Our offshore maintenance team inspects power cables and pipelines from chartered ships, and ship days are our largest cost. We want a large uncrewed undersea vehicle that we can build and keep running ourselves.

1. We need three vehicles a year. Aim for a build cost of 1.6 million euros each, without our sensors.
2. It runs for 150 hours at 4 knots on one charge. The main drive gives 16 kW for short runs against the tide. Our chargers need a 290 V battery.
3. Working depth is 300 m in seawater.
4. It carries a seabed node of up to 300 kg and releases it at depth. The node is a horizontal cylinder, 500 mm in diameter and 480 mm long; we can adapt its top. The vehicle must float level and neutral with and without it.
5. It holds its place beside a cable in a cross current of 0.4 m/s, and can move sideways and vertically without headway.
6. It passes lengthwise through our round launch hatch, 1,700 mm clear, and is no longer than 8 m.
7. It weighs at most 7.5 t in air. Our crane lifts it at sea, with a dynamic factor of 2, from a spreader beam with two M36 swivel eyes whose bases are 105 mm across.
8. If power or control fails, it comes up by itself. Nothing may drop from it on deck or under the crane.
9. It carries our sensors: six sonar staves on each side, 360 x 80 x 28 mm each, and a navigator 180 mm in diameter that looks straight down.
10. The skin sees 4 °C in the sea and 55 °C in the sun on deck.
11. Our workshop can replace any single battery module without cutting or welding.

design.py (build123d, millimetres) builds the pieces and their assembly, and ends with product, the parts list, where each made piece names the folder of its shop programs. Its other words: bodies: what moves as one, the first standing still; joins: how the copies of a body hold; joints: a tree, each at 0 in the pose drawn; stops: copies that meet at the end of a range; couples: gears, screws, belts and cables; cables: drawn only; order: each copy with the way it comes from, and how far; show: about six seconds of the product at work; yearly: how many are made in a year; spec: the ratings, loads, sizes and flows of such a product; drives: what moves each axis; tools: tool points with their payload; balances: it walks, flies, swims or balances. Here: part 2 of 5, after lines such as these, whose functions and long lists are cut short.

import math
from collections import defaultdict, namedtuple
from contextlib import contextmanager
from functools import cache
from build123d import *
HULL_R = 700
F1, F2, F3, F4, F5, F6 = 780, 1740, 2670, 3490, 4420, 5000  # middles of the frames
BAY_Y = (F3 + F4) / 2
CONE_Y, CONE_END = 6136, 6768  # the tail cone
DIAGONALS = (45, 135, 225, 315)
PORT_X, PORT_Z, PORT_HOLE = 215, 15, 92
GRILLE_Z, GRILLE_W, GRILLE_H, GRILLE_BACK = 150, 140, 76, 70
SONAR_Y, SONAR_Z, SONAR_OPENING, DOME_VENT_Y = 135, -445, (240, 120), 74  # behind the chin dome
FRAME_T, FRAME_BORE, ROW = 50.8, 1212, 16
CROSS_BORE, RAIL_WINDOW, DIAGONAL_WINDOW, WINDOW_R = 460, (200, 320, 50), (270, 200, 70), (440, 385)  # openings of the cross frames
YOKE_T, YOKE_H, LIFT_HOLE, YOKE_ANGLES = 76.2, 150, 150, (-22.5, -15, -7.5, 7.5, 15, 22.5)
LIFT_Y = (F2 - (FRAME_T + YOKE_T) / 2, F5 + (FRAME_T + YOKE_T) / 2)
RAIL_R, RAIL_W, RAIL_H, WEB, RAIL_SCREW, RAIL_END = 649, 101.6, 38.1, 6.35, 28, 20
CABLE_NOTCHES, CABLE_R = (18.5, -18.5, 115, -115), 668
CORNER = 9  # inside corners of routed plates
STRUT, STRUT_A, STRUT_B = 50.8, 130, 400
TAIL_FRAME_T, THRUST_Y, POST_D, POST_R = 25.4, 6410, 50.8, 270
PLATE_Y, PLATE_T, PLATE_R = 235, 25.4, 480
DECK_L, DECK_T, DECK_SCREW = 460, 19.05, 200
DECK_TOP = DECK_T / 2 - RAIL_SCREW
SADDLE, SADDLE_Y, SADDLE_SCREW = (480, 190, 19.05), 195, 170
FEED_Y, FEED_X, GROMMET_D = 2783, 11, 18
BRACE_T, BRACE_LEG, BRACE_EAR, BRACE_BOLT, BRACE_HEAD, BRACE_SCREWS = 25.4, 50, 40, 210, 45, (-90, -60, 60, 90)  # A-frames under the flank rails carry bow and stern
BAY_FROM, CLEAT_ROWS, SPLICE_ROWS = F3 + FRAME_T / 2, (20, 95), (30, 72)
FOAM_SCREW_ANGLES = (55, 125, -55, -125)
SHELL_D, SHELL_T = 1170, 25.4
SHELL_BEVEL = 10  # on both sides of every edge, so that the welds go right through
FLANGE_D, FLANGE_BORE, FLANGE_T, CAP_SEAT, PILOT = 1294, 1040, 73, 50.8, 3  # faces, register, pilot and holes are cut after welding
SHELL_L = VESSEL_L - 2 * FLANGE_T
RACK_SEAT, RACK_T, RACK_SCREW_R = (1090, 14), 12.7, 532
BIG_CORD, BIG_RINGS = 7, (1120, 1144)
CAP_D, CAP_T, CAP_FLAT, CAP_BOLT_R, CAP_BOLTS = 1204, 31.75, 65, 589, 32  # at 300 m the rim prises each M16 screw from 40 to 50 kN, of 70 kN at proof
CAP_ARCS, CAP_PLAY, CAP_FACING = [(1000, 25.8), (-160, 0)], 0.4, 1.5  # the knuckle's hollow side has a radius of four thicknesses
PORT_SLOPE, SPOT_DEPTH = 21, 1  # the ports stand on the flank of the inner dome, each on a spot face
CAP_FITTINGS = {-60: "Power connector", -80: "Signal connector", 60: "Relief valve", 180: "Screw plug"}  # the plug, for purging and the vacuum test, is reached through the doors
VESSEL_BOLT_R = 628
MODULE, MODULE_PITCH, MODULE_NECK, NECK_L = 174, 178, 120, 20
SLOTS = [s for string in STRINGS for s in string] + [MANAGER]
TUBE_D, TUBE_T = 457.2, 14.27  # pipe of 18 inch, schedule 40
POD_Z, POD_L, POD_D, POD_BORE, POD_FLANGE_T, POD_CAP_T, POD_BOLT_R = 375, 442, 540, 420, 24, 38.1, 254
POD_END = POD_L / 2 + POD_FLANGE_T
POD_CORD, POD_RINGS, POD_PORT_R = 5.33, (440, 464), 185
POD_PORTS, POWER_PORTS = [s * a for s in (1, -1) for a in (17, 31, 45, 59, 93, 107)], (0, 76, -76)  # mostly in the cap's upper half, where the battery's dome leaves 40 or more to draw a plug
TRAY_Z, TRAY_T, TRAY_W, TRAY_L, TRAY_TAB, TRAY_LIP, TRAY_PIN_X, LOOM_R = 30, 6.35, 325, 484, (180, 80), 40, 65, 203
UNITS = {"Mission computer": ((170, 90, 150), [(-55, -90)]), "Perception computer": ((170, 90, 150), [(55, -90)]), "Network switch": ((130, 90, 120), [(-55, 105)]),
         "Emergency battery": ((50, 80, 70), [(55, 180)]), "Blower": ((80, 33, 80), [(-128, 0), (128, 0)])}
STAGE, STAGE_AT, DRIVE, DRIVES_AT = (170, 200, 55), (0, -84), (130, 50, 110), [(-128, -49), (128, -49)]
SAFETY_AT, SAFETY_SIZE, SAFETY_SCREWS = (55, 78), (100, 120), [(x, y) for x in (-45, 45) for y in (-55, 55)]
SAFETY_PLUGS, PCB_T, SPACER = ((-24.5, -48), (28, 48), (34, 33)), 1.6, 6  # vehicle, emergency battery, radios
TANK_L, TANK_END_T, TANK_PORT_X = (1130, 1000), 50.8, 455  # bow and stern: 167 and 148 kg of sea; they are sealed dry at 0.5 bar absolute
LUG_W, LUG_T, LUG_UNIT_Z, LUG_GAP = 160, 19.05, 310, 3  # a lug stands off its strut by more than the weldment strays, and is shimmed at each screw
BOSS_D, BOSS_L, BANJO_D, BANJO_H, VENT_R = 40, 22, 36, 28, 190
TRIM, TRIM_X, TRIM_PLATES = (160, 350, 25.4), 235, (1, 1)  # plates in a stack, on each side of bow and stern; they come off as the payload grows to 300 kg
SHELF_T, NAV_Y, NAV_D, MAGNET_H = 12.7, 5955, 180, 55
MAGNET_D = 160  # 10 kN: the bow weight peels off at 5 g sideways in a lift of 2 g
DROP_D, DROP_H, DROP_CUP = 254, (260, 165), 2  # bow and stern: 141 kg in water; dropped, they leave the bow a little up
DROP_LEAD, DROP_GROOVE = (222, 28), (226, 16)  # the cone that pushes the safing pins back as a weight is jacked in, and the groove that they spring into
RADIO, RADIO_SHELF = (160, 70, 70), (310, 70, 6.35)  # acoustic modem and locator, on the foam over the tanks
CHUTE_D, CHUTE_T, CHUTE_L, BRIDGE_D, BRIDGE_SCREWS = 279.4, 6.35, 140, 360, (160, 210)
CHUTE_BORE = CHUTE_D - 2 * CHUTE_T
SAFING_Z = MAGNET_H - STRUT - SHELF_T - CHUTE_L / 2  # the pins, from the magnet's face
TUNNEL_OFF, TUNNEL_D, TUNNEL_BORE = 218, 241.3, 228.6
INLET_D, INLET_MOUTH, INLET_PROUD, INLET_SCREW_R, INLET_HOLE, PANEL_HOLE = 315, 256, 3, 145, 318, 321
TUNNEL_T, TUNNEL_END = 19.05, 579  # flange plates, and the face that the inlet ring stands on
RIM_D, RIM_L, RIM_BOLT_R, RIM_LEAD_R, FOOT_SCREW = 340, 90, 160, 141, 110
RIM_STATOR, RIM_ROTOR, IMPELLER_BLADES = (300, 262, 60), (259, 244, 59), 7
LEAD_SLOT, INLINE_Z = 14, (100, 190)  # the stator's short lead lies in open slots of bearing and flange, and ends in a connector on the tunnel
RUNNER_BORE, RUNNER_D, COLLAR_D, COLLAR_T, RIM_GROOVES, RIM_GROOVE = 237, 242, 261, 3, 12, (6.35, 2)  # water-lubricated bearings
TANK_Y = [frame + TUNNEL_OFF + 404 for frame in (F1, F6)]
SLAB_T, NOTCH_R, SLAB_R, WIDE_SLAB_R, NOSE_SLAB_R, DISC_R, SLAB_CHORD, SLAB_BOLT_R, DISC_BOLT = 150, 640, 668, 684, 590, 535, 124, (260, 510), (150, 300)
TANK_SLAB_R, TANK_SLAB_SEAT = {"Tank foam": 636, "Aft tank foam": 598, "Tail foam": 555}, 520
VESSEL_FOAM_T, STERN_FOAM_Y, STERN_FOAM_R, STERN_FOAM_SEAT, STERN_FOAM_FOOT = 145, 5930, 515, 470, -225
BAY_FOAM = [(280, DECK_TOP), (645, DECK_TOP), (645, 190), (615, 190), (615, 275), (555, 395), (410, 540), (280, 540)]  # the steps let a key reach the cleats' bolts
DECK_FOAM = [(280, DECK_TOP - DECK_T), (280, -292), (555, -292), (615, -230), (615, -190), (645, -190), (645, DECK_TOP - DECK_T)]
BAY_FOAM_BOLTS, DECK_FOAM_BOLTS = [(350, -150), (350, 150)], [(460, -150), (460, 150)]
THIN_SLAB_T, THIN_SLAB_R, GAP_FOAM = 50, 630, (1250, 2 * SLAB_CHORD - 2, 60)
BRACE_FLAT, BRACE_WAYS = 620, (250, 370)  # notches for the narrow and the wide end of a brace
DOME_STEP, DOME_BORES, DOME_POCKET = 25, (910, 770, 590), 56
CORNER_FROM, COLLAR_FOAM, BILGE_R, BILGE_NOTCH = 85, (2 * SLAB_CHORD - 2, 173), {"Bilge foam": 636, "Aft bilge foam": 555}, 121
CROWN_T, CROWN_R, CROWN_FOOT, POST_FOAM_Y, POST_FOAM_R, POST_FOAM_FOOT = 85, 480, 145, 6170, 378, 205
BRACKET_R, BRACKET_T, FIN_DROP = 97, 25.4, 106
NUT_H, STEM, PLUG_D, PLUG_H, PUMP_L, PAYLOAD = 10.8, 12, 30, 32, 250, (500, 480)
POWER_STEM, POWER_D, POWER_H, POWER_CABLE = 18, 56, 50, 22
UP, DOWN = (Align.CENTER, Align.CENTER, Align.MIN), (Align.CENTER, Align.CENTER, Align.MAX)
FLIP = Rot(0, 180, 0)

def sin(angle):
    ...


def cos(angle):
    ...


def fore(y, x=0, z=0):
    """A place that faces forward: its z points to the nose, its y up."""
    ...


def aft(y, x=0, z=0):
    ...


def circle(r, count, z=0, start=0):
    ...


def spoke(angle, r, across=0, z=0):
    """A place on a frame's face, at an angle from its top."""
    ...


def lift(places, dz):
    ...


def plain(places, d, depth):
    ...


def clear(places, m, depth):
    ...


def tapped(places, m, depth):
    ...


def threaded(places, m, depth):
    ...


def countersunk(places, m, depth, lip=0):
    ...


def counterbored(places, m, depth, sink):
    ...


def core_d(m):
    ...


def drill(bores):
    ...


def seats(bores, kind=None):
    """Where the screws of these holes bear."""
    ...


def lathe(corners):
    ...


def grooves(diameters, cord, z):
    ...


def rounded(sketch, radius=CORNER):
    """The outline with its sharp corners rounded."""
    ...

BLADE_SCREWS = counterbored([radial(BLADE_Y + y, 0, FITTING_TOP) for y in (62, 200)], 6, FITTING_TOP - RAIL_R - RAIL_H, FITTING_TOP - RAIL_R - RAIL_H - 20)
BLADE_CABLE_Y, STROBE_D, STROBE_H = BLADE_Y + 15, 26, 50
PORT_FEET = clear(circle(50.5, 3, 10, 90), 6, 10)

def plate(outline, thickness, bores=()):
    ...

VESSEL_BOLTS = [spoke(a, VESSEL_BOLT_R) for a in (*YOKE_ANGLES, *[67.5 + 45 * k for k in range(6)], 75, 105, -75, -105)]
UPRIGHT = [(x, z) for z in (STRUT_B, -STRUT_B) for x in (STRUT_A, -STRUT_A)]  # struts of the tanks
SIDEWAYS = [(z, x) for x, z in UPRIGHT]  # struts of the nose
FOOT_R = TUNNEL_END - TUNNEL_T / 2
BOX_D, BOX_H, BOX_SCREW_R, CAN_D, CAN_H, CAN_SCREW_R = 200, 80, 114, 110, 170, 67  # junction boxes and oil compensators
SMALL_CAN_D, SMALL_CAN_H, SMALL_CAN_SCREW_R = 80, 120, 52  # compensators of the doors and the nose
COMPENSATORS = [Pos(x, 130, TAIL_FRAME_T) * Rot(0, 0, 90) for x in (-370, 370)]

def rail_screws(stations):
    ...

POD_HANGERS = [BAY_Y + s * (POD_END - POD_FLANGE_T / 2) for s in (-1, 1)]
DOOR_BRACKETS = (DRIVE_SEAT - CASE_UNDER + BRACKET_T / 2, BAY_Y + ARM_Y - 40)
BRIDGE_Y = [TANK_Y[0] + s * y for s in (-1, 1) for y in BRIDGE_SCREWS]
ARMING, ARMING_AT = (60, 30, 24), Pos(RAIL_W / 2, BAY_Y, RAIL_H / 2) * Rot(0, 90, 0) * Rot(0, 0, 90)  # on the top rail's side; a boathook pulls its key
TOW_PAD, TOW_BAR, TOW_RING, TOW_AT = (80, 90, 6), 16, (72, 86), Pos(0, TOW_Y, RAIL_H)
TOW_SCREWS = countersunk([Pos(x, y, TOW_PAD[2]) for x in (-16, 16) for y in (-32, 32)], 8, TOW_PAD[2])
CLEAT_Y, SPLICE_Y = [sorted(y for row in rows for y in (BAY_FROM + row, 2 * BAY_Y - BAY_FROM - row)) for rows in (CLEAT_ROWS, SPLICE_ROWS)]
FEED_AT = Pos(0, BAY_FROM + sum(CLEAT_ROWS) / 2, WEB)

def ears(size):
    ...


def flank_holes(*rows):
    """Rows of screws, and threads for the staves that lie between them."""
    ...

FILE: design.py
# rails: first and last row of screws, and holes
RAILS = {
    "bow_top_rail": (F1, SPLICE_Y[0], rail_screws([F1, F2, F3, SPLICE_Y[0]]) + tapped([Pos(0, b.at.position.Y, RAIL_H) for b in BLADE_SCREWS], 6, 18)
                     + tapped(lift([TOW_AT * b.at for b in TOW_SCREWS], -TOW_PAD[2]), 8, 22) + plain([Pos(0, BLADE_CABLE_Y, RAIL_H)], 20, RAIL_H) + plain([Pos(0, LIFT_Y[0], RAIL_H)], 38, RAIL_H)),
    "top_rail": (*SPLICE_Y[1:3], rail_screws([*SPLICE_Y[1:3], *POD_HANGERS]) + tapped([ARMING_AT * e for e in ears(ARMING)], 5, 12)),
    "aft_top_rail": (SPLICE_Y[3], F6, rail_screws([SPLICE_Y[3], F4, F5, F6]) + plain([Pos(0, LIFT_Y[1], RAIL_H)], 38, RAIL_H)),
    "fore_keel": (F1, BRIDGE_Y[0], rail_screws([F1, *BRIDGE_Y[:2]])),
    "bow_keel": (BRIDGE_Y[2], F3, rail_screws([*BRIDGE_Y[2:], F2, F3])),
    "aft_keel": (F4, F6, rail_screws([F4, F5, F6])),
    "hinge_rail": (F3, F4, rail_screws([F3, F4, *DOOR_BRACKETS])),
    "bow_flank_rail": (F1, F3, flank_holes(F1, F2, F3)),
    "flank_rail": (CLEAT_Y[0], CLEAT_Y[-1], flank_holes(*CLEAT_Y) + clear([Pos(x, BAY_Y + y, WEB) for y in (-DECK_SCREW, DECK_SCREW) for x in (-RAIL_SCREW, RAIL_SCREW)], 10, WEB) + plain([FEED_AT], GROMMET_D, WEB)),
    "aft_flank_rail": (F4, F6, flank_holes(F4, F5, F6)),
}


def rail(name):
    first, last, bores = RAILS[name]
    with BuildPart() as bar:
        with BuildSketch(Plane(fore(last + RAIL_END))):
            Rectangle(RAIL_W, RAIL_H, align=(Align.CENTER, Align.MIN))
            if "flank" in name:  # a channel that holds the sonar staves
                with Locations((0, WEB)):
                    Rectangle(RAIL_W - 2 * WEB, RAIL_H, align=(Align.CENTER, Align.MIN), mode=Mode.SUBTRACT)
        extrude(amount=last - first + 2 * RAIL_END)
        drill(bores)
    return bar.part


def make_bow_top_rail():
    return rail("bow_top_rail")


def make_top_rail():
    return rail("top_rail")


def make_aft_top_rail():
    return rail("aft_top_rail")


def make_fore_keel():
    return rail("fore_keel")


def make_bow_keel():
    return rail("bow_keel")


def make_aft_keel():
    return rail("aft_keel")


def make_hinge_rail():
    return rail("hinge_rail")


def make_bow_flank_rail():
    return rail("bow_flank_rail")


def make_flank_rail():
    return rail("flank_rail")


def make_aft_flank_rail():
    return rail("aft_flank_rail")


# braces and cleats stand on a ring frame's face at y = 0
BRACE_L = {"bow_brace": F2 - F1 - FRAME_T, "stern_brace": F6 - F5 - FRAME_T}
BRACE_TOE, BRACE_HEEL, BRACE_NECK = BRACE_BOLT + 18, BRACE_BOLT - 22, 40
BRACE_FOOT = [(BRACE_TOE, 0), (BRACE_TOE, BRACE_EAR), (BRACE_HEEL, BRACE_EAR)]
BRACE_BOLTS = clear([aft(BRACE_EAR, x, BRACE_T / 2) for x in (-BRACE_BOLT, BRACE_BOLT)], 16, BRACE_EAR)


def rail_threads(rows):
    return threaded([Pos(x, y, BRACE_T) for y in rows for x in (-RAIL_SCREW, RAIL_SCREW)], 12, BRACE_T)


def symmetric(side, hollows):
    """An outline from its right side; the hollow corners have the cutter's radius."""
    with BuildSketch() as outline:
        Polygon(*side, *[(-x, y) for x, y in side[::-1]], align=None)
        fillet([v for v in vertices() if any(math.dist((abs(v.X), v.Y), corner) < 0.01 for corner in hollows)], CORNER)
    return outline.sketch


def brace_holes(name):
    return BRACE_BOLTS + tapped([aft(BRACE_L[name], x, BRACE_T / 2) for x in BRACE_SCREWS], 12, 25)


def brace_outline(name):
    """Two legs that meet at the cross frame, and take the weight of bow or stern off the rails as a pull and a push: at 2 g the bow asks 21 kN of each leg and bolt, and 70 MPa of the heel."""
    length, head = BRACE_L[name], BRACE_SCREWS[-1] + 15
    neck = (BRACE_NECK, length - BRACE_HEAD)
    inside, rise = BRACE_HEEL - BRACE_LEG, (neck[1] - BRACE_EAR) / (BRACE_HEEL - BRACE_NECK)
    with BuildSketch() as window:
        Polygon((-inside, BRACE_EAR), (inside, BRACE_EAR), (0, BRACE_EAR + inside * rise), align=None)
        fillet(vertices(), 12)
    with BuildSketch() as outline:
        add(symmetric([*BRACE_FOOT, neck, (head, neck[1]), (head, length)], [BRACE_FOOT[-1], neck]))
        add(window.sketch, mode=Mode.SUBTRACT)
    return outline.sketch


def make_bow_brace():
    return plate(brace_outline("bow_brace"), BRACE_T, brace_holes("bow_brace"))


def make_stern_brace():
    return plate(brace_outline("stern_brace"), BRACE_T, brace_holes("stern_brace"))


CLEAT_HOLES = BRACE_BOLTS + rail_threads(CLEAT_ROWS) + plain([Pos(0, sum(CLEAT_ROWS) / 2, BRACE_T)], 24, BRACE_T)
SPLICE_HOLES = rail_threads(SPLICE_ROWS)


def cleat_outline():
    return symmetric([*BRACE_FOOT, (RAIL_W / 2, CLEAT_ROWS[1] + 17)], BRACE_FOOT[-1:])


def make_rail_cleat():
    """Ends a flank rail of the bay in a foot that two bolts hold to the battery's ring frame."""
    return plate(cleat_outline(), BRACE_T, CLEAT_HOLES)


def splice_outline():
    with BuildSketch() as outline:
        with Locations((0, sum(SPLICE_ROWS) / 2)):
            RectangleRounded(RAIL_W, SPLICE_ROWS[1] - SPLICE_ROWS[0] + 2 * RAIL_END, 6)
    return outline.sketch


def make_rail_splice():
    return plate(splice_outline(), BRACE_T, SPLICE_HOLES)


BRIDGE_HOLES = threaded([Pos(x, y - TANK_Y[0], RAIL_H) for y in BRIDGE_Y for x in (-RAIL_SCREW, RAIL_SCREW)], 12, RAIL_H)


def bridge_outline():
    with BuildSketch() as bridge:
        Circle(BRIDGE_D / 2)
        Rectangle(RAIL_W, 2 * (BRIDGE_SCREWS[1] + RAIL_END))
    with BuildSketch() as outline:
        add(rounded(bridge.sketch, 15))
        Circle(CHUTE_BORE / 2 + 2, mode=Mode.SUBTRACT)
    return outline.sketch


def make_keel_bridge():
    """Leads the keel round the bow's drop weight."""
    return plate(bridge_outline(), RAIL_H, BRIDGE_HOLES)


# hangs from a spreader beam; takes an M36 swivel eye with a long bolt, whose base of up to 105 seats on the top rail; its collar bears under the yoke, and epoxy beds it
LIFT_SOCKET = [(74, -8, 0.5), (74, 0), (49.8, 0), (49.8, YOKE_H - 1, 1), (36, YOKE_H - 1), (36, 60), (38, 60), (38, -8)]
YOKE_FOOT = RAIL_R - YOKE_H
YOKE_SIDE = [(60, RAIL_R), (165, 630), (255, 600), (275, 575), (275, 549), (70, YOKE_FOOT)]
YOKE_BOLTS = counterbored(lift(VESSEL_BOLTS[:len(YOKE_ANGLES)], YOKE_T), 16, YOKE_T, 21)
YOKE_SEAT = plain([Pos(0, YOKE_FOOT, YOKE_T / 2) * Rot(90, 0, 0)], 50, YOKE_H)


def yoke_outline():
    with BuildSketch() as outline:
        Polygon(*YOKE_SIDE[::-1], *[(-x, y) for x, y in YOKE_SIDE], align=None)
        fillet(vertices(), 10)
    return outline.sketch


def make_lifting_yoke():
    """Leads the crane's pull into six bolts of the vessel's flange, past the rail; 88 kN, a wet lift at 2 g, bends it to 75 MPa."""
    return plate(yoke_outline(), YOKE_T, YOKE_BOLTS + YOKE_SEAT)


def make_lifting_socket():
    with BuildPart() as socket:
        revolve(lathe(LIFT_SOCKET), Axis.Z)
    return socket.part


# struts run along y from the face of their cross frame
TANK_OFF = TANK_Y[0] - F1 - FRAME_T / 2
NAV_OFF = NAV_Y - F6 - FRAME_T / 2
STRUT_L = {"nose_strut": F1 - FRAME_T / 2 - PLATE_Y, "bow_strut": TANK_OFF + 1.5 * SLAB_T, "tail_strut": CONE_Y - TAIL_FRAME_T - F6 - FRAME_T / 2}
LUG_SCREWS = (-50, 50)


def strut_holes(name):
    bores = tapped([fore(0)] + [aft(STRUT_L[name])] * (name != "bow_strut"), 16, 36)
    if name != "nose_strut":
        bores += threaded([Pos(STRUT / 2, TANK_OFF + y, 0) * Rot(0, 90, 0) for y in LUG_SCREWS], 12, STRUT)
        bores += threaded([Pos(0, TANK_OFF + y, STRUT / 2) for y in (-SLAB_T, 0, SLAB_T)], 12, STRUT)
    if name == "tail_strut":
        bores += threaded([Pos(0, NAV_OFF + y, STRUT / 2) for y in (-70, 70, STERN_FOAM_Y - NAV_Y)], 12, STRUT)
    return bores


def strut(name):
    with BuildPart() as bar:
        Box(STRUT, STRUT_L[name], STRUT, align=(Align.CENTER, Align.MIN, Align.CENTER))
        drill(strut_holes(name))
    return bar.part


def make_nose_strut():
    return strut("nose_strut")


def make_bow_strut():
    return strut("bow_strut")


def make_tail_strut():
    return strut("tail_strut")


POST_L = THRUST_Y - TAIL_FRAME_T - CONE_Y
POST_HOLES = tapped([FLIP, Pos(0, 0, POST_L)], 16, 36)


def make_motor_post():
    with BuildPart() as post:
        Cylinder(POST_D / 2, POST_L, align=UP)
        drill(POST_HOLES)
    return post.part


PROBE = (GRILLE_W - 10, 70, PLATE_Y - PLATE_T - GRILLE_BACK)  # conductivity probe and chin sonar: length, width, height
SONAR = (200, 80, 70)
PORTS = [Pos(x, PORT_Z, PLATE_T) for x in (-PORT_X, PORT_X)]
PROBE_AT, SONAR_AT, NOSE_CAN = Pos(0, GRILLE_Z, PLATE_T), Pos(0, SONAR_Z, PLATE_T), Pos(120, -180)
PLATE_CABLES = [(0, 235), (0, -300)]
PLATE_HOLES = (clear([Pos(x, z, PLATE_T) for x, z in SIDEWAYS], 16, PLATE_T) + threaded([p * b.at * Pos(0, 0, -10) for p in PORTS for b in PORT_FEET], 6, PLATE_T)
               + threaded([at * e for at, size in ((PROBE_AT, PROBE), (SONAR_AT, SONAR)) for e in ears(size)], 5, PLATE_T) + threaded(circle(BOX_SCREW_R, 4, PLATE_T, 45), 6, PLATE_T)
               + threaded([NOSE_CAN * p for p in circle(SMALL_CAN_SCREW_R, 2, PLATE_T)], 6, PLATE_T)
               + threaded([Pos(s * DISC_BOLT[0], s * DISC_BOLT[1], PLATE_T) for s in (-1, 1)], 12, PLATE_T) + plain([Pos(x, z, PLATE_T) for x, z in PLATE_CABLES], 24, PLATE_T))


def sensor_plate_outline():
    with BuildSketch() as outline:
        Circle(PLATE_R)
        with Locations(*[(x, PORT_Z) for x in (-PORT_X, PORT_X)]):
            Circle(24, mode=Mode.SUBTRACT)
        with PolarLocations(375, 4, start_angle=45):
            Circle(65, mode=Mode.SUBTRACT)
    return outline.sketch


def make_sensor_plate():
    return plate(sensor_plate_outline(), PLATE_T, PLATE_HOLES)


RELEASE_SCREWS = circle(35, 4, 0, 45)
DECK_ANODES = [Pos(0, s * y, DECK_T) for s in (-1, 1) for y in (110, 180)]
DECK_CAN = Pos(190, -100, DECK_T)
SADDLE_BOLTS = clear([Pos(x, y, DECK_T) for x in (-SADDLE_SCREW, SADDLE_SCREW) for y in (-SADDLE_Y, SADDLE_Y)], 10, DECK_T)
DECK_HOLES = (clear(lift(RELEASE_SCREWS, DECK_T), 10, DECK_T) + threaded([Pos(s * x, y, DECK_T) for s in (-1, 1) for x, y in BAY_FOAM_BOLTS + DECK_FOAM_BOLTS], 12, DECK_T)
              + threaded(DECK_ANODES, 10, DECK_T) + SADDLE_BOLTS + threaded([Rot(0, 0, a) * DECK_CAN * p for a in (0, 180) for p in circle(SMALL_CAN_SCREW_R, 2)], 6, DECK_T)
              + tapped([Pos(s * RAIL_R, y, DECK_T / 2) * Rot(0, s * 90, 0) for s in (-1, 1) for y in (-DECK_SCREW, DECK_SCREW)], 10, 24))


def deck_outline():
    with BuildSketch() as outline:
        RectangleRounded(2 * RAIL_R, DECK_L, 10)
        with Locations((-185, -70), (185, 70)):
            RectangleRounded(170, 180, 40, mode=Mode.SUBTRACT)
    return outline.sketch


def make_payload_deck():
    return plate(deck_outline(), DECK_T, DECK_HOLES)


PAYLOAD_DROP = 8 + PAYLOAD[0] / 2  # from the magnet's face to the payload's axis
SADDLE_HOLES = tapped([Pos(x, 0, SADDLE[2] / 2) * Rot(-90, 0, 0) for x in (-SADDLE_SCREW, SADDLE_SCREW)], 10, 24)


def saddle_outline():
    with BuildSketch() as saddle:
        Rectangle(*SADDLE[:2], align=(Align.CENTER, Align.MAX))
        with Locations((0, -MAGNET_H - PAYLOAD_DROP)):
            Circle(PAYLOAD[0] / 2 + 0.5, mode=Mode.SUBTRACT)
    return rounded(saddle.sketch)


def make_payload_saddle():
    """A sway brace: two of them take the payload's side loads off its magnet."""
    return plate(saddle_outline(), SADDLE[2], SADDLE_HOLES)


SHELF_W = 2 * STRUT_A + STRUT


def corners_of(y, z):
    return [Pos(x, s * y, z) for x in (-STRUT_A, STRUT_A) for s in (-1, 1)]


def shelf_outline(length, bore=0):
    with BuildSketch() as outline:
        RectangleRounded(SHELF_W, length, 10)
        if bore:
            Circle(bore / 2, mode=Mode.SUBTRACT)
    return outline.sketch


NAV_SCREWS = circle(NAV_D / 2 + 12, 4, SHELF_T, 45)
NAV_SHELF_HOLES = clear(corners_of(70, SHELF_T), 12, SHELF_T) + threaded(NAV_SCREWS, 8, SHELF_T)
TIMER, TIMER_AT = (130, 60, 60), Pos(0, 105, SHELF_T)
DROP_SHELF_HOLES = clear(corners_of(SLAB_T, SHELF_T), 12, SHELF_T) + clear(lift(RELEASE_SCREWS, SHELF_T), 10, SHELF_T) + threaded([TIMER_AT * e for e in ears(TIMER)], 5, SHELF_T)
TRIM_HOLES = plain([Pos(0, y, TRIM[2]) for y in (-120, 120)], 14, TRIM[2])
CHUTE_BOLTS = clear(corners_of(SLAB_T, SHELF_T), 12, SHELF_T)
CHUTE_HOLES = CHUTE_BOLTS + threaded([Pos(x, b.at.position.Y, SHELF_T) for x in (-TRIM_X, TRIM_X) for b in TRIM_HOLES], 12, SHELF_T)
CHUTE_PORTS, CHUTE_BOSS_THREAD = plain([fore(-CHUTE_D / 2), aft(CHUTE_D / 2)], BOSS_D, CHUTE_T + 2), threaded([Pos()], 20, BOSS_L)


def nav_shelf_outline():
    return shelf_outline(230, NAV_D + 1)


def drop_shelf_outline():
    with BuildSketch() as outline:
        add(shelf_outline(2 * SLAB_T + 50))
        with Locations((-SHELF_W / 2, 0), (SHELF_W / 2, 0)):  # clear of the tank's lugs
            RectangleRounded(20, LUG_W + 30, CORNER, mode=Mode.SUBTRACT)
    return outline.sketch


def make_navigator_shelf():
    return plate(nav_shelf_outline(), SHELF_T, NAV_SHELF_HOLES)


def make_release_shelf():
    return plate(drop_shelf_outline(), SHELF_T, DROP_SHELF_HOLES)


def chute_flange_outline():
    with BuildSketch() as outline:
        RectangleRounded(2 * TRIM_X + 60, TRIM[1], 30)
        Circle(CHUTE_BORE / 2, mode=Mode.SUBTRACT)
    return outline.sketch


def make_chute_flange():
    """Hangs the chute under the struts; its wings carry the trim plates."""
    return plate(chute_flange_outline(), SHELF_T, CHUTE_HOLES)


def make_drop_chute():
    """Guides a drop weight until it is through the skin, at any pitch to 60 degrees."""
    return tube(CHUTE_D, CHUTE_T, CHUTE_L, CHUTE_PORTS)


def boss_profile(length, bore=0):
    return [(bore, -length), (BOSS_D - 0.4, -length, 1), (BOSS_D - 0.4, 0), (bore, 0)]


def make_chute_boss():
    """Seats a safing bolt."""
    return turned(boss_profile(BOSS_L), CHUTE_BOSS_THREAD)


RADIO_SHELF_HOLES = (plain([Pos(x, 0, RADIO_SHELF[2]) for x in (-STRUT_A, STRUT_A)], 14, RADIO_SHELF[2]) + threaded(lift(ears(RADIO), RADIO_SHELF[2]), 5, RADIO_SHELF[2]))


def radio_shelf_outline():
    with BuildSketch() as outline:
        RectangleRounded(*RADIO_SHELF[:2], 10)
    return outline.sketch


def make_radio_shelf():
    return plate(radio_shelf_outline(), RADIO_SHELF[2], RADIO_SHELF_HOLES)


def trim_outline():
    with BuildSketch() as outline:
        RectangleRounded(*TRIM[:2], 10)
    return outline.sketch


def make_trim_plate():
    return plate(trim_outline(), TRIM[2], TRIM_HOLES)


def weight_profile(height):
    """Its top has a turned, bare and greased cup for the magnet's face. Out of the water and near the surface two pins stand in its groove, and catch it within 2 mm."""
    (root, width), (top, cone) = DROP_GROOVE, DROP_LEAD
    return [(0, DROP_CUP - height), (DROP_D, DROP_CUP - height, 8), (DROP_D, SAFING_Z - width / 2), (root, SAFING_Z - width / 2), (root, SAFING_Z + width / 2), (DROP_D, SAFING_Z + width / 2),
            (DROP_D, DROP_CUP - cone), (top, DROP_CUP), (MAGNET_D + 1, DROP_CUP), (MAGNET_D + 1, 0), (0, 0)]


def make_bow_weight():
    return turned(weight_profile(DROP_H[0]))


def make_drop_weight():
    return turned(weight_profile(DROP_H[1]))


# ======== Foam
# 2940 L of rigid closed-cell foam of 250 g a litre, which crushes at about twice the sea's 3 MPa. With it the vehicle weighs 6510 kg and displaces 6500 L, or 6660 kg of sea.
# It lies level and neutral with 82 kg in the forward tank and 67 aft. With the full payload and no trim plates that is 10 and 27 kg, and once the payload is let go 133 and 108, of 167 and 148.

def slab_bolts(thick=SLAB_T):
    return plain([Pos(0, r, thick) for r in SLAB_BOLT_R], 16, thick)


def slab_outline(radius, solid=False):
    """Beside a tunnel that runs along x; it clears motor, feet and, where it reaches them, braces, rails and cables. Only a solid slab has no holes for struts and bolt heads."""
    with BuildSketch() as outline:
        Circle(radius)
        with Locations((0, SLAB_CHORD)):
            Rectangle(2 * radius, radius, align=(Align.CENTER, Align.MIN), mode=Mode.INTERSECT)
        RectangleRounded(RIM_L + 80, RIM_D + 16, 20, mode=Mode.SUBTRACT)
        with Locations(*[(s * (FOOT_R + 80), 0) for s in (-1, 1)]):
            RectangleRounded(200, INLET_D + 16, CORNER, mode=Mode.SUBTRACT)
        if not solid:
            with Locations(*[Rot(0, 0, -45) * Pos(x, z) for x, z in UPRIGHT + SIDEWAYS]):
                Circle(40, mode=Mode.SUBTRACT)
            with Locations(*[(x, FOOT_R) for x in (-FOOT_SCREW, FOOT_SCREW)]):
                Circle(20, mode=Mode.SUBTRACT)
        if radius > BRACE_FLAT:
            with Locations(spoke(45, BRACE_FLAT + 50)):
                RectangleRounded(BRACE_WAYS[solid], 100, CORNER, mode=Mode.SUBTRACT)
        if radius > NOTCH_R:
            for width, angles in ((RAIL_W + 10, (0, 90)), (76, (*CABLE_NOTCHES[:3], 180 + CABLE_NOTCHES[3]))):
                with Locations(*[spoke(a - 45, NOTCH_R + 50) for a in angles]):
                    RectangleRounded(width, 100, CORNER, mode=Mode.SUBTRACT)
    return outline.sketch


def make_wide_foam():
    return plate(slab_outline(WIDE_SLAB_R), SLAB_T, slab_bolts())


def make_solid_foam():
    return plate(slab_outline(WIDE_SLAB_R, True), SLAB_T, slab_bolts())


def vessel_foam_outline():
    """A quarter ring that reaches under two rails, with a channel for the cables."""
    with BuildSketch() as outline:
        add(ring_outline(2 * WIDE_SLAB_R, SHELL_D))
        with Locations((1, 1)):
            Rectangle(HULL_R, HULL_R, align=Align.MIN, mode=Mode.INTERSECT)
        with Locations(*[spoke(a, RAIL_R + 44) for a in (0, 90)]):
            RectangleRounded(RAIL_W + 16, 100, CORNER, mode=Mode.SUBTRACT)
        with Locations(spoke((CABLE_NOTCHES[0] + CABLE_NOTCHES[2] - 89) / 2, CABLE_R + 36)):
            RectangleRounded(136, 100, CORNER, mode=Mode.SUBTRACT)
    return outline.sketch


def make_vessel_foam():
    return plate(vessel_foam_outline(), VESSEL_FOAM_T)


def make_tunnel_foam():
    return plate(slab_outline(SLAB_R), SLAB_T, slab_bolts())


def make_nose_foam():
    return plate(slab_outline(NOSE_SLAB_R), SLAB_T, slab_bolts())


def make_thin_foam():
    return plate(slab_outline(THIN_SLAB_R), THIN_SLAB_T, slab_bolts(THIN_SLAB_T))


def block_outline(length, width, corner):
    with BuildSketch() as outline:
        RectangleRounded(length, width, corner)
    return outline.sketch


def make_hub_foam():
    return plate(disc(CROSS_BORE), THIN_SLAB_T)


def make_window_foam():
    return plate(block_outline(*RAIL_WINDOW), THIN_SLAB_T)


def make_diagonal_foam():
    return plate(block_outline(*DIAGONAL_WINDOW), THIN_SLAB_T)


def make_gap_foam():
    """Bonded to the edge of a solid slab, before the third tunnel."""
    return plate(block_outline(*GAP_FOAM[:2], CORNER), GAP_FOAM[2])


DISC_BOLTS = plain([Pos(s * DISC_BOLT[0], -s * DISC_BOLT[1], SLAB_T) for s in (1, -1)], 16, SLAB_T)


def disc_outline():
    with BuildSketch() as outline:
        Circle(DISC_R)
        RectangleRounded(2 * PORT_X + 90, 2 * BOX_SCREW_R + 60, 60, mode=Mode.SUBTRACT)
        with Locations((0, -30)):
            RectangleRounded(70, 620, 30, mode=Mode.SUBTRACT)
        with Locations(*SIDEWAYS):
            Circle(40, mode=Mode.SUBTRACT)
        with Locations((-NOSE_CAN.position.X / 2, NOSE_CAN.position.Y + 20)):
            RectangleRounded(NOSE_CAN.position.X + 2 * SMALL_CAN_SCREW_R + 30, 170, 40, mode=Mode.SUBTRACT)
    return outline.sketch


def make_foam_disc():
    return plate(disc_outline(), SLAB_T, DISC_BOLTS)


STRUT_TOP, TANK_TOP, CORNER_TO = STRUT_B + STRUT / 2, TUBE_D / 2 + 6, math.floor(TUBE_D / 2)
TANK_SLAB_BOLTS = plain([Pos(x, TANK_SLAB_SEAT, SLAB_T / 2) * Rot(-90, 0, 0) for x in (-STRUT_A, STRUT_A)], 16, TANK_SLAB_SEAT - STRUT_TOP)


def tank_slab_outline(radius):
    """Stands on the upper struts, astride the tank's lugs."""
    with BuildSketch() as outline:
        Circle(radius)
        with Locations((0, TANK_TOP)):
            Rectangle(2 * radius, radius, align=(Align.CENTER, Align.MIN), mode=Mode.INTERSECT)
        with Locations(*[(s * (STRUT_A + 14), STRUT_TOP - 150) for s in (-1, 1)]):
            RectangleRounded(104, 300, CORNER, mode=Mode.SUBTRACT)
        with Locations((0, TANK_SLAB_SEAT + 100)):  # room for nuts and cables
            RectangleRounded(2 * STRUT_A + 72, 200, CORNER, mode=Mode.SUBTRACT)
    return outline.sketch


def make_tank_foam():
    return plate(tank_slab_outline(TANK_SLAB_R["Tank foam"]), SLAB_T, TANK_SLAB_BOLTS)


def make_aft_tank_foam():
    return plate(tank_slab_outline(TANK_SLAB_R["Aft tank foam"]), SLAB_T, TANK_SLAB_BOLTS)


def make_tail_foam():
    return plate(tank_slab_outline(TANK_SLAB_R["Tail foam"]), SLAB_T, TANK_SLAB_BOLTS)


STERN_FOAM_BOLTS = plain([Pos(x, STERN_FOAM_SEAT, SLAB_T / 2) * Rot(-90, 0, 0) for x in (-STRUT_A, STRUT_A)], 16, STERN_FOAM_SEAT - STRUT_TOP)


def stern_foam_outline():
    """Threaded on the upper struts; it clears the navigator, both compensators and the main motor's cable."""
    with BuildSketch() as outline:
        Circle(STERN_FOAM_R)
        with Locations((0, STERN_FOAM_FOOT - 200)):
            RectangleRounded(SHELF_W + 10, 400, 30, mode=Mode.SUBTRACT)
        with Locations(*[spoke(s * BILGE_NOTCH, STERN_FOAM_R) for s in (-1, 1)]):
            RectangleRounded(50, 130, 20, mode=Mode.SUBTRACT)
        with Locations((0, STERN_FOAM_SEAT + 100)):
            RectangleRounded(2 * STRUT_A + 72, 200, CORNER, mode=Mode.SUBTRACT)
        with Locations(*[(x, STRUT_TOP - 31) for x in (-STRUT_A, STRUT_A)]):
            RectangleRounded(STRUT + 2 * CORNER + 2, 62, CORNER, mode=Mode.SUBTRACT)
        with Locations(*[(c.position.X + math.copysign(100, c.position.X), c.position.Y) for c in COMPENSATORS]):
            SlotCenterToCenter(200, CAN_D + 10, mode=Mode.SUBTRACT)
    return outline.sketch

def make_stern_foam():
    return plate(stern_foam_outline(), SLAB_T, STERN_FOAM_BOLTS)


def crown_foam_outline():
    """Bonded behind the stern foam, over the junction box."""
    with BuildSketch() as outline:
        Circle(CROWN_R)
        with Locations((0, CROWN_FOOT)):
            Rectangle(2 * CROWN_R, CROWN_R, align=(Align.CENTER, Align.MIN), mode=Mode.INTERSECT)
        with Locations(*[(c.position.X, c.position.Y) for c in COMPENSATORS]):
            Circle(CAN_SCREW_R + 14, mode=Mode.SUBTRACT)
        with Locations(*[(x, STRUT_B + 70) for x in (-STRUT_A, STRUT_A)]):
            RectangleRounded(STRUT + 2 * CORNER + 2, 200, CORNER, mode=Mode.SUBTRACT)
        with Locations((0, CROWN_R)):  # the tail's cables go down behind it
            RectangleRounded(40, 160, CORNER, mode=Mode.SUBTRACT)
    return outline.sketch


def make_crown_foam():
    return plate(crown_foam_outline(), CROWN_T)


DOME_FOAM_T = len(DOME_BORES) * DOME_STEP
DOME_FOAM_SCREWS = plain([spoke(a, VESSEL_BOLT_R, 0, DOME_STEP) for a in FOAM_SCREW_ANGLES], 14, DOME_STEP)


def dome_foam_outline():
    """Screwed on a ring frame, round the blind cap; it clears the yoke, braces, bolt heads and the tie rods' nuts."""
    with BuildSketch() as outline:
        add(ring_outline(FLANGE_D, DOME_BORES[-1]))
        with Locations((0, YOKE_FOOT + 85)):
            RectangleRounded(2 * YOKE_SIDE[3][0] + 10, 200, 40, mode=Mode.SUBTRACT)
        with Locations(*[spoke(a, BRACE_FLAT + 20) for a in (90, -90)]):
            RectangleRounded(BRACE_WAYS[1], 100, CORNER, mode=Mode.SUBTRACT)
        with Locations(*VESSEL_BOLTS[len(YOKE_ANGLES):-4], *[spoke(a, SLAB_BOLT_R[1]) for a in DIAGONALS]):
            Circle(24, mode=Mode.SUBTRACT)
    return outline.sketch


def make_dome_foam():
    with BuildPart() as ring:
        extrude(dome_foam_outline(), DOME_FOAM_T, dir=(0, 0, 1))
        for k, d in enumerate(DOME_BORES[:-1]):
            Cylinder(d / 2, (k + 1) * DOME_STEP, align=UP, mode=Mode.SUBTRACT)
        with Locations(*seats(DOME_FOAM_SCREWS)):
            Cylinder(DOME_POCKET / 2, DOME_FOAM_T, align=UP, mode=Mode.SUBTRACT)
        drill(DOME_FOAM_SCREWS)
    return ring.part


def corner_foam_outline():
    """Squares off a tank, clear of its lugs."""
    with BuildSketch() as outline:
        with Locations((CORNER_FROM, CORNER_FROM)):
            Rectangle(CORNER_TO - CORNER_FROM, TANK_TOP - 1 - CORNER_FROM, align=Align.MIN)
        Circle(TUBE_D / 2, mode=Mode.SUBTRACT)
    return outline.sketch


def make_corner_foam():
    return plate(corner_foam_outline(), VESSEL_FOAM_T)


def bilge_foam_outline(radius):
    """Hangs under a tank's corner foam, before or behind its pump or valve, with a notch for cables."""
    with BuildSketch() as outline:
        Circle(radius)
        with Locations((STRUT_A + STRUT / 2 + LUG_T + 18, 1 - TANK_TOP)):
            Rectangle(radius, STRUT_TOP - TANK_TOP - 7, align=(Align.MIN, Align.MAX), mode=Mode.INTERSECT)
        with Locations(spoke(BILGE_NOTCH, radius)):
            RectangleRounded(64, 60, 20, mode=Mode.SUBTRACT)
    return outline.sketch


def make_bilge_foam():
    return plate(bilge_foam_outline(BILGE_R["Bilge foam"]), CORNER_TO - CORNER_FROM)


def make_aft_bilge_foam():
    return plate(bilge_foam_outline(BILGE_R["Aft bilge foam"]), CORNER_TO - CORNER_FROM)


def collar_foam_outline():
    """Fills the gap between the slabs, before or behind a stern tunnel."""
    with BuildSketch() as outline:
        with Locations((0, 45)):
            Rectangle(COLLAR_FOAM[0], COLLAR_FOAM[1] - 45, align=(Align.CENTER, Align.MIN))
        Circle(TUNNEL_D / 2, mode=Mode.SUBTRACT)
    return outline.sketch


def make_collar_foam():
    return plate(collar_foam_outline(), VESSEL_FOAM_T)


def post_foam_outline():
    """Threaded on a motor post, between two fin actuators."""
    apex = (BRACKET_R + 5) / sin(45)
    with BuildSketch() as outline:
        Circle(POST_FOAM_R)
        Polygon(*[(s * (z - apex), z) for s, z in ((-1, POST_FOAM_FOOT), (1, POST_FOAM_FOOT), (1, HULL_R), (-1, HULL_R))], align=None, mode=Mode.INTERSECT)
        with Locations((0, POST_R)):
            Circle(POST_D / 2 + 0.1, mode=Mode.SUBTRACT)
    return outline.sketch


def make_post_foam():
    return plate(post_foam_outline(), SLAB_T)


BAY_FOAM_TOP, BAY_FOAM_L = BAY_FOAM[-1][1], 540
BAY_FOAM_HOLES = plain([Pos(x, y, BAY_FOAM_TOP) for x, y in BAY_FOAM_BOLTS], 24, BAY_FOAM_TOP - DECK_TOP)
DECK_FOAM_HOLES = plain([Pos(x, y, DECK_FOAM[1][1]) * FLIP for x, y in DECK_FOAM_BOLTS], 24, DECK_FOAM[0][1] - DECK_FOAM[1][1])


def bay_block(section, bores):
    with BuildPart() as block:
        with BuildSketch(Plane.XZ):
            Polygon(*section, align=None)
        extrude(amount=BAY_FOAM_L / 2, both=True)
        drill(bores)
    return block.part


def make_bay_foam():
    return bay_block(BAY_FOAM, BAY_FOAM_HOLES)


def make_deck_foam():
    return bay_block(DECK_FOAM, DECK_FOAM_HOLES)


# ======== Pressure vessels and tanks

def make_vessel_shell():
    """Half of a battery vessel's cylinder."""
    with BuildPart() as half:
        with BuildSketch():
            with Locations((SHELL_D / 2 - SHELL_T / 2, 0)):
                Rectangle(SHELL_T, SHELL_L)
        revolve(axis=Axis.Y, revolution_arc=180)
        chamfer([e for f in half.faces().filter_by(GeomType.CYLINDER) for e in f.edges()], SHELL_BEVEL)
    return half.part


CAP_RIM = CAP_T - CAP_FACING
CAP_SCREWS = clear(circle(CAP_BOLT_R, CAP_BOLTS, CAP_RIM, 180 / CAP_BOLTS), 16, CAP_RIM)
RACK_SCREWS = countersunk(circle(RACK_SCREW_R, 8, RACK_T), 8, RACK_T)
FLANGE_HOLES = (tapped(circle(CAP_BOLT_R, CAP_BOLTS, CAP_SEAT, 180 / CAP_BOLTS), 16, 30) + tapped(lift(VESSEL_BOLTS, FLANGE_T), 16, 28) + tapped(circle(RACK_SCREW_R, 8, CAP_SEAT - RACK_SEAT[1]), 8, 18))
PILOT_D = FRAME_BORE - 0.4
VESSEL_FLANGE = [(FLANGE_BORE, 0), (FLANGE_D, 0), (FLANGE_D, FLANGE_T), (PILOT_D, FLANGE_T), (PILOT_D, FLANGE_T + PILOT, 1), (CAP_D + CAP_PLAY, FLANGE_T + PILOT, 2), (CAP_D + CAP_PLAY, CAP_SEAT),
                 (RACK_SEAT[0], CAP_SEAT), (RACK_SEAT[0], CAP_SEAT - RACK_SEAT[1]), (FLANGE_BORE, CAP_SEAT - RACK_SEAT[1])]


def ring_outline(outer, bore):
    with BuildSketch() as outline:
        Circle(outer / 2)
        Circle(bore / 2, mode=Mode.SUBTRACT)
    return outline.sketch


def make_vessel_flange():
    with BuildPart() as flange:
        revolve(lathe(VESSEL_FLANGE), Axis.Z)
        revolve(grooves(BIG_RINGS, BIG_CORD, CAP_SEAT), Axis.Z, mode=Mode.SUBTRACT)
        drill(FLANGE_HOLES)
    return flange.part


def cap_arcs(offset, steps=2):
    """Points (r, z) on each arc of the dished cap as spun, from the crown to the rim, whose sealing face is cut to z = 0; offset 0 is its inside."""
    r, z, start, out = CAP_FLAT, 0, 0, []
    for radius, end in CAP_ARCS:
        cr, cz = r - radius * sin(start), z - radius * cos(start)
        out.append([(cr + (radius + offset) * sin(a), cz + (radius + offset) * cos(a)) for a in [start + (end - start) * k / steps for k in range(steps + 1)]])
        r, z, start = cr + radius * sin(end), cz + radius * cos(end), end
    return [[(x, y - z - CAP_FACING) for x, y in arc] for arc in out]


def port_thread(fitting):
    return 32 if fitting in ("Power connector", "Relief valve") else 20


CAP_H, DISH_R = cap_arcs(CAP_T)[0][0][1], CAP_ARCS[0][0] + CAP_T
CAP_PORTS = {fitting: threaded([spoke(a, CAP_FLAT, 0, CAP_H - DISH_R) * Rot(-PORT_SLOPE, 0, 0) * Pos(0, 0, DISH_R - SPOT_DEPTH)], port_thread(fitting), CAP_T)[0] for a, fitting in CAP_FITTINGS.items()}
SPOT_D = {20: PLUG_D + 8, 32: POWER_D + 4}


def dished_cap(ports):
    inner, outer = cap_arcs(0), cap_arcs(CAP_T)
    with BuildPart() as cap:
        with BuildSketch(Plane.XZ):
            with BuildLine():
                for points in inner + outer:
                    ThreePointArc(*points)
                Polyline(inner[0][0], (0, CAP_H - CAP_T), (0, CAP_H), outer[0][0])
                Polyline(inner[-1][2], (CAP_D / 2, -CAP_FACING), (CAP_D / 2, CAP_RIM), outer[-1][2])
            make_face()
            split(bisect_by=Plane.XZ, keep=Keep.BOTTOM)
        revolve(axis=Axis.Z)
        for b in ports:
            with Locations(b.at):
                Cylinder(SPOT_D[b.d] / 2, 2 * SPOT_DEPTH, align=UP, mode=Mode.SUBTRACT)
        drill(CAP_SCREWS + ports)
    return cap.part


def make_vessel_cap():
    return dished_cap(list(CAP_PORTS.values()))


def make_blind_cap():
    return dished_cap([])


RACK_RODS = [Pos(s * k * MODULE_PITCH, t * k * MODULE_PITCH, RACK_T) for k in (0.5, 1.5) for s in (-1, 1) for t in (-1, 1)]  # where the corners of modules meet
RACK_HOLES, BLIND_RACK_HOLES = RACK_SCREWS + clear(RACK_RODS, 12, RACK_T), RACK_SCREWS + threaded(RACK_RODS, 12, RACK_T)  # every tie rod has its nut on the side of the bay
RACK_VENTS = [(0, -480), (0, 480), (-480, 0), (480, 0)]


def rack_outline():
    with BuildSketch() as outline:
        Circle(RACK_SEAT[0] / 2 - 0.3)
        with Locations(*[(i * MODULE_PITCH, k * MODULE_PITCH) for i, k in SLOTS]):
            RectangleRounded(MODULE_NECK + 0.6, MODULE_NECK + 0.6, 12.3, mode=Mode.SUBTRACT)
        with Locations(*RACK_VENTS):
            Circle(25, mode=Mode.SUBTRACT)
    return outline.sketch


def make_battery_rack():
    return plate(rack_outline(), RACK_T, RACK_HOLES)


def make_blind_rack():
    return plate(rack_outline(), RACK_T, BLIND_RACK_HOLES)


def tube(d, wall, length, bores=()):
    with BuildPart() as piece:
        extrude(ring_outline(d, d - 2 * wall), length / 2, both=True)
        drill(bores)
    return piece.part


def make_electronics_tube():
    return tube(TUBE_D, TUBE_T, POD_L)


POD_BOLTS = clear(circle(POD_BOLT_R, 12, POD_CAP_T, 15), 10, POD_CAP_T)
POD_FLANGE_HOLES = threaded(circle(POD_BOLT_R, 12, POD_FLANGE_T, 15), 10, POD_FLANGE_T) + tapped([Pos(x, RAIL_R - POD_Z, POD_FLANGE_T / 2) * Rot(-90, 0, 0) for x in (-RAIL_SCREW, RAIL_SCREW)], 12, 25)
POD_CONNECTORS = {a: threaded([spoke(a, POD_PORT_R, 0, POD_CAP_T)], 32 if a in POWER_PORTS else 20, POD_CAP_T)[0] for a in (*POD_PORTS, *POWER_PORTS)}
TRAY_BOLTS = [(x, TRAY_Z + 50) for x in (-TRAY_PIN_X, 0, TRAY_PIN_X)]


def on_cap(x, y):
    """A place on the inside of an electronics cap."""
    return Pos(x, y) * FLIP * Rot(0, 0, 90)


POD_CAP_HOLES = (POD_BOLTS + list(POD_CONNECTORS.values()) + tapped([Pos(x, z) * FLIP for x, z in TRAY_BOLTS], 8, 16)
                 + tapped([on_cap(*STAGE_AT) * e for e in ears(STAGE)] + [on_cap(*at) * e for at in DRIVES_AT for e in ears(DRIVE)], 5, 12))


def pod_flange_outline():
    with BuildSketch() as outline:
        Circle(POD_D / 2)
        Polygon((-RAIL_W / 2, RAIL_R - POD_Z), (-150, POD_D / 2 - 48), (150, POD_D / 2 - 48), (RAIL_W / 2, RAIL_R - POD_Z), align=None)
        Circle(POD_BORE / 2, mode=Mode.SUBTRACT)
    return outline.sketch


def make_electronics_flange():
    with BuildPart() as flange:
        extrude(pod_flange_outline(), POD_FLANGE_T, dir=(0, 0, 1))
        revolve(grooves(POD_RINGS, POD_CORD, POD_FLANGE_T), Axis.Z, mode=Mode.SUBTRACT)
        drill(POD_FLANGE_HOLES)
    return flange.part


def disc(d):
    with BuildSketch() as outline:
        Circle(d / 2)
    return outline.sketch


def make_electronics_cap():
    return plate(disc(POD_D), POD_CAP_T, POD_CAP_HOLES)


def unit_at(x, y):
    return Pos(x, y, TRAY_Z) * Rot(0, 0, 90)


SAFETY_PLACE = Pos(*SAFETY_AT, TRAY_Z + SPACER)
TRAY_SCREWS = clear([aft(TRAY_T - POD_END, x, z) for x, z in TRAY_BOLTS], 8, TRAY_T)
TRAY_WAY = plain([Pos(128, 95, TRAY_Z)], GROMMET_D, TRAY_T)
TRAY_EYES = plain([aft(TRAY_L - POD_END, x, z) for x, z in TRAY_BOLTS[::2]], GROMMET_D, TRAY_T)
TRAY_HOLES = (TRAY_SCREWS + threaded([unit_at(*at) * e for size, places in UNITS.values() for at in places for e in ears(size)], 5, TRAY_T)
              + threaded([SAFETY_PLACE * Pos(x, y, -SPACER) for x, y in SAFETY_SCREWS], 3, TRAY_T) + TRAY_WAY + TRAY_EYES)
TRAY_BEND, TRAY_Y = 10, TRAY_L / 2 - POD_END
TRAY_WIDE = TRAY_L - 2 * (TRAY_T + TRAY_BEND + 10)  # the wide part ends clear of the tabs' bends


def pan_section(middle, width, height):
    with BuildSketch() as section:
        with Locations((middle, TRAY_Z - TRAY_T)):
            Rectangle(width, height, align=(Align.CENTER, Align.MIN))
        with Locations((middle, TRAY_Z)):
            Rectangle(width - 2 * TRAY_T, height, align=(Align.CENTER, Align.MIN), mode=Mode.SUBTRACT)
        fillet(vertices().group_by(Axis.Y)[1], TRAY_BEND)
        fillet(vertices().group_by(Axis.Y)[0], TRAY_BEND + TRAY_T)
    return section.sketch


def make_electronics_tray():
    with BuildPart() as tray:
        extrude(Plane.YZ * pan_section(TRAY_Y, TRAY_L, TRAY_TAB[1]), TRAY_TAB[0] / 2, both=True)
        extrude(fore(TRAY_Y) * pan_section(0, TRAY_W, TRAY_LIP), TRAY_WIDE / 2, both=True)
        drill(TRAY_HOLES)
    return tray.part


def make_safety_board():
    with BuildPart() as board:
        Box(*SAFETY_SIZE, PCB_T, align=UP)
        drill(plain([Pos(x, y, PCB_T) for x, y in SAFETY_SCREWS], 3.2, PCB_T))
    return board.part


TANK_PORTS = plain([Pos(0, -TUBE_D / 2, z) * Rot(90, 0, 0) for z in (-TANK_PORT_X, TANK_PORT_X)], BOSS_D, TUBE_T + 2)
BOSS_PROUD = LUG_UNIT_Z - BANJO_H / 2 - TUBE_D / 2
TANK_BOSS, BOSS_THREAD = boss_profile(BOSS_PROUD + TUBE_T, core_d(20)), tapped([Pos()], 20, BOSS_L)
TANK_VENT = threaded([Pos(0, VENT_R, TANK_END_T)], 20, TANK_END_T)  # the first fill goes in at one end, and the air out at the other


def make_bow_tank_tube():
    return tube(TUBE_D, TUBE_T, TANK_L[0], TANK_PORTS)


def make_tank_tube():
    return tube(TUBE_D, TUBE_T, TANK_L[1], TANK_PORTS)


def make_tank_end():
    return plate(disc(TUBE_D), TANK_END_T, TANK_VENT)


def make_tank_boss():
    """Reaches down to a banjo elbow that sits straight on the stub of the pump or valve."""
    return turned(TANK_BOSS, BOSS_THREAD)


LUG_BOLTS = clear([Pos(x, STRUT_B, LUG_T) for x in LUG_SCREWS], 12, LUG_T)
LUG_HOLES = LUG_BOLTS + threaded([Pos(x, LUG_UNIT_Z, LUG_T) for x in (-55, 55)], 8, LUG_T)


def lug_outline():
    with BuildSketch() as outline:
        Rectangle(LUG_W, STRUT_TOP - 2, align=(Align.CENTER, Align.MIN))
        fillet(vertices().group_by(Axis.Y)[-1], 10)
        Circle(TUBE_D / 2, mode=Mode.SUBTRACT)
    return outline.sketch


def make_tank_lug():
    return plate(lug_outline(), LUG_T, LUG_HOLES)


# ======== Tunnel thrusters

TUNNEL_L = TUNNEL_END - 2 * TUNNEL_T - RIM_L / 2
RIM_HOUSING = [(RIM_D, -RIM_L / 2, 0.5), (RIM_D, RIM_L / 2, 0.5), (RIM_STATOR[0] + 0.06, RIM_L / 2, 1), (RIM_STATOR[0] + 0.06, -RIM_L / 2, 1)]
RIM_THREADS = tapped(circle(RIM_BOLT_R, 6, RIM_L / 2) + [FLIP * p for p in circle(RIM_BOLT_R, 6, RIM_L / 2)], 8, 20)
RIM_BEARING_T = (RIM_L - RIM_STATOR[2]) / 2
RIM_BEARING_D, THRUST_FACE = (RIM_STATOR[0] - 0.2, RUNNER_D + 0.6), COLLAR_T + 0.5  # laminate swells in water, so it has play outside and in
RIM_BEARING = [(RIM_BEARING_D[0], 0, 1), (RIM_BEARING_D[0], RIM_BEARING_T, 0.5), (RIM_BEARING_D[1], RIM_BEARING_T, 0.5), (RIM_BEARING_D[1], THRUST_FACE, 0.5), (COLLAR_D + 3, THRUST_FACE), (COLLAR_D + 3, 0)]
RIM_BEARING_HOLES = threaded(circle(RIM_LEAD_R, 3, RIM_BEARING_T, 30), 5, RIM_BEARING_T)
RIM_BEARING_SCREWS = clear(circle(RIM_LEAD_R, 3, TUNNEL_T, 30), 5, TUNNEL_T)
TUNNEL_BOLTS = clear(circle(RIM_BOLT_R, 6, TUNNEL_T), 8, TUNNEL_T)
TUNNEL_FLANGE_HOLES = TUNNEL_BOLTS + RIM_BEARING_SCREWS
FOOT_DROP = TUNNEL_OFF - FRAME_T / 2
FOOT_HOLES = threaded(circle(INLET_SCREW_R, 4, TUNNEL_T, 45), 8, TUNNEL_T) + tapped([Pos(x, -FOOT_DROP, TUNNEL_T / 2) * Rot(90, 0, 0) for x in (-FOOT_SCREW, FOOT_SCREW)], 10, 24)


def make_thruster_housing():
    with BuildPart() as housing:
        revolve(lathe(RIM_HOUSING), Axis.Z)
        drill(RIM_THREADS)
    return housing.part


def groove_outline(reach):
    """A water groove, from within the bearing's bore out to a diameter."""
    with BuildSketch() as outline:
        with Locations((reach / 2, 0)):
            RectangleRounded(24, RIM_GROOVE[0] + 1, RIM_GROOVE[0] / 2 + 0.3, align=(Align.MAX, Align.CENTER))
    return outline.sketch


def lead_slot_outline():
    """Open to the rim, so that the stator's lead is laid in from the side."""
    with BuildSketch() as outline:
        SlotCenterPoint((0, RIM_D / 2), (0, RIM_LEAD_R), LEAD_SLOT)
    return outline.sketch


GROOVE_REACH = (RIM_BEARING_D[1] + 2 * RIM_GROOVE[1], COLLAR_D + 6)  # along the bore, and across the thrust face


def make_thruster_bearing():
    """Grooves part its bore and its thrust face into pads, and the impeller's own head drives water through them: 550 N is 0.09 MPa on the film."""
    with BuildPart() as ring:
        revolve(lathe(RIM_BEARING), Axis.Z)
        for reach, depth in zip(GROOVE_REACH, (RIM_BEARING_T, THRUST_FACE + RIM_GROOVE[1])):
            for p in circle(0, RIM_GROOVES, 0, 180 / RIM_GROOVES):
                extrude(p * groove_outline(reach), depth, mode=Mode.SUBTRACT)
        extrude(lead_slot_outline(), RIM_BEARING_T, mode=Mode.SUBTRACT)
        drill(RIM_BEARING_HOLES)
    return ring.part


def blade_solid(sections, middle):
    """A blade along x through sections of radius, leading edge, trailing edge and thickness."""
    with BuildPart() as blade:
        for r, (y0, z0), (y1, z1), thick in sections:
            with BuildSketch(Plane.YZ.offset(r)):
                with BuildLine():
                    for s in (1, -1):
                        Bezier((y0, z0 + s * 1.5), (0, middle + s * (thick - 1.5)), (y1, z1 + s * 1.5))
                    Line((y0, z0 - 1.5), (y0, z0 + 1.5))
                    Line((y1, z1 - 1.5), (y1, z1 + 1.5))
                make_face()
        loft()
    return blade.part


def blade_roots(part, d):
    """The edges along which the blades' faces meet a hub or rim."""
    return [e for e in part.edges().filter_by(GeomType.BSPLINE) if e.length > 10 and all(abs(math.hypot((e @ t).X, (e @ t).Y) - d / 2) < 0.01 for t in (0, 0.5, 1))]


ROOT_FILLET = 3
IMPELLER_D, IMPELLER_L, IMPELLER_PITCH = RIM_ROTOR[1] - 0.06, RIM_L - 4, 175
IMPELLER_ROWS = ((28, 26, 6), (70, 56, 7), (TUNNEL_BORE / 2 + 1, 72, 9))  # radius, chord and thickness
RUNNER_Z, RUNNER_SEAT = RIM_STATOR[2] / 2, RUNNER_BORE - 0.06
RUNNER_L = IMPELLER_L / 2 - RUNNER_Z
RUNNER = [(RUNNER_BORE, 0, 0.5), (COLLAR_D, 0, 0.5), (COLLAR_D, COLLAR_T, 0.5), (RUNNER_D, COLLAR_T), (RUNNER_D, RUNNER_L, 0.5), (RUNNER_BORE, RUNNER_L)]
RIM_END = [(IMPELLER_D, RUNNER_Z, 0.5), (RUNNER_SEAT, RUNNER_Z), (RUNNER_SEAT, IMPELLER_L / 2, 0.5), (TUNNEL_BORE, IMPELLER_L / 2)]
IMPELLER_RIM = [(d, -z, *edge) for d, z, *edge in RIM_END[::-1]] + RIM_END
IMPELLER_PLACES = circle(0, IMPELLER_BLADES, 0, 180 / IMPELLER_BLADES)


def impeller_sections(extra=0):
    for r, chord, thick in IMPELLER_ROWS:
        angle = math.degrees(math.atan(IMPELLER_PITCH / (2 * math.pi * r)))
        y, z = (chord / 2 + extra) * cos(angle), (chord / 2 + extra) * sin(angle)
        yield r, (y, z), (-y, -z), thick


def make_impeller(rim=IMPELLER_RIM):
    """Blades that point inward from a rim; the same thrust either way."""
    blade = blade_solid(impeller_sections(), 0)
    with BuildPart() as impeller:
        revolve(lathe(rim), Axis.Z)
        with Locations(IMPELLER_PLACES):
            add(blade)
        fillet(blade_roots(impeller.part, TUNNEL_BORE), ROOT_FILLET)
    return impeller.part


def make_thruster_runner():
    """Journal and thrust collar; it stands on a shoulder of the impeller, clear of the magnets."""
    return turned(RUNNER)


def make_tunnel_tube():
    return tube(TUNNEL_D, (TUNNEL_D - TUNNEL_BORE) / 2, TUNNEL_L)


def tunnel_flange_outline():
    with BuildSketch() as outline:
        add(ring_outline(RIM_D + 6, TUNNEL_BORE))
        add(lead_slot_outline(), mode=Mode.SUBTRACT)
    return outline.sketch


def make_tunnel_flange():
    """Flange and foot are faced and drilled on the welded half of a tunnel, so that its feet meet the frame's holes."""
    return plate(tunnel_flange_outline(), TUNNEL_T, TUNNEL_FLANGE_HOLES)


def stand_outline(radius, drop, bore):
    """A round boss on a square foot."""
    with BuildSketch() as outline:
        Circle(radius)
        Rectangle(2 * radius, drop, align=(Align.CENTER, Align.MAX))
        fillet(vertices().group_by(Axis.Y)[0], 10)
        Circle(bore / 2, mode=Mode.SUBTRACT)
    return outline.sketch


def foot_outline():
    return stand_outline(INLET_D / 2, FOOT_DROP, TUNNEL_BORE)


def make_tunnel_foot():
    return plate(foot_outline(), TUNNEL_T, FOOT_HOLES)
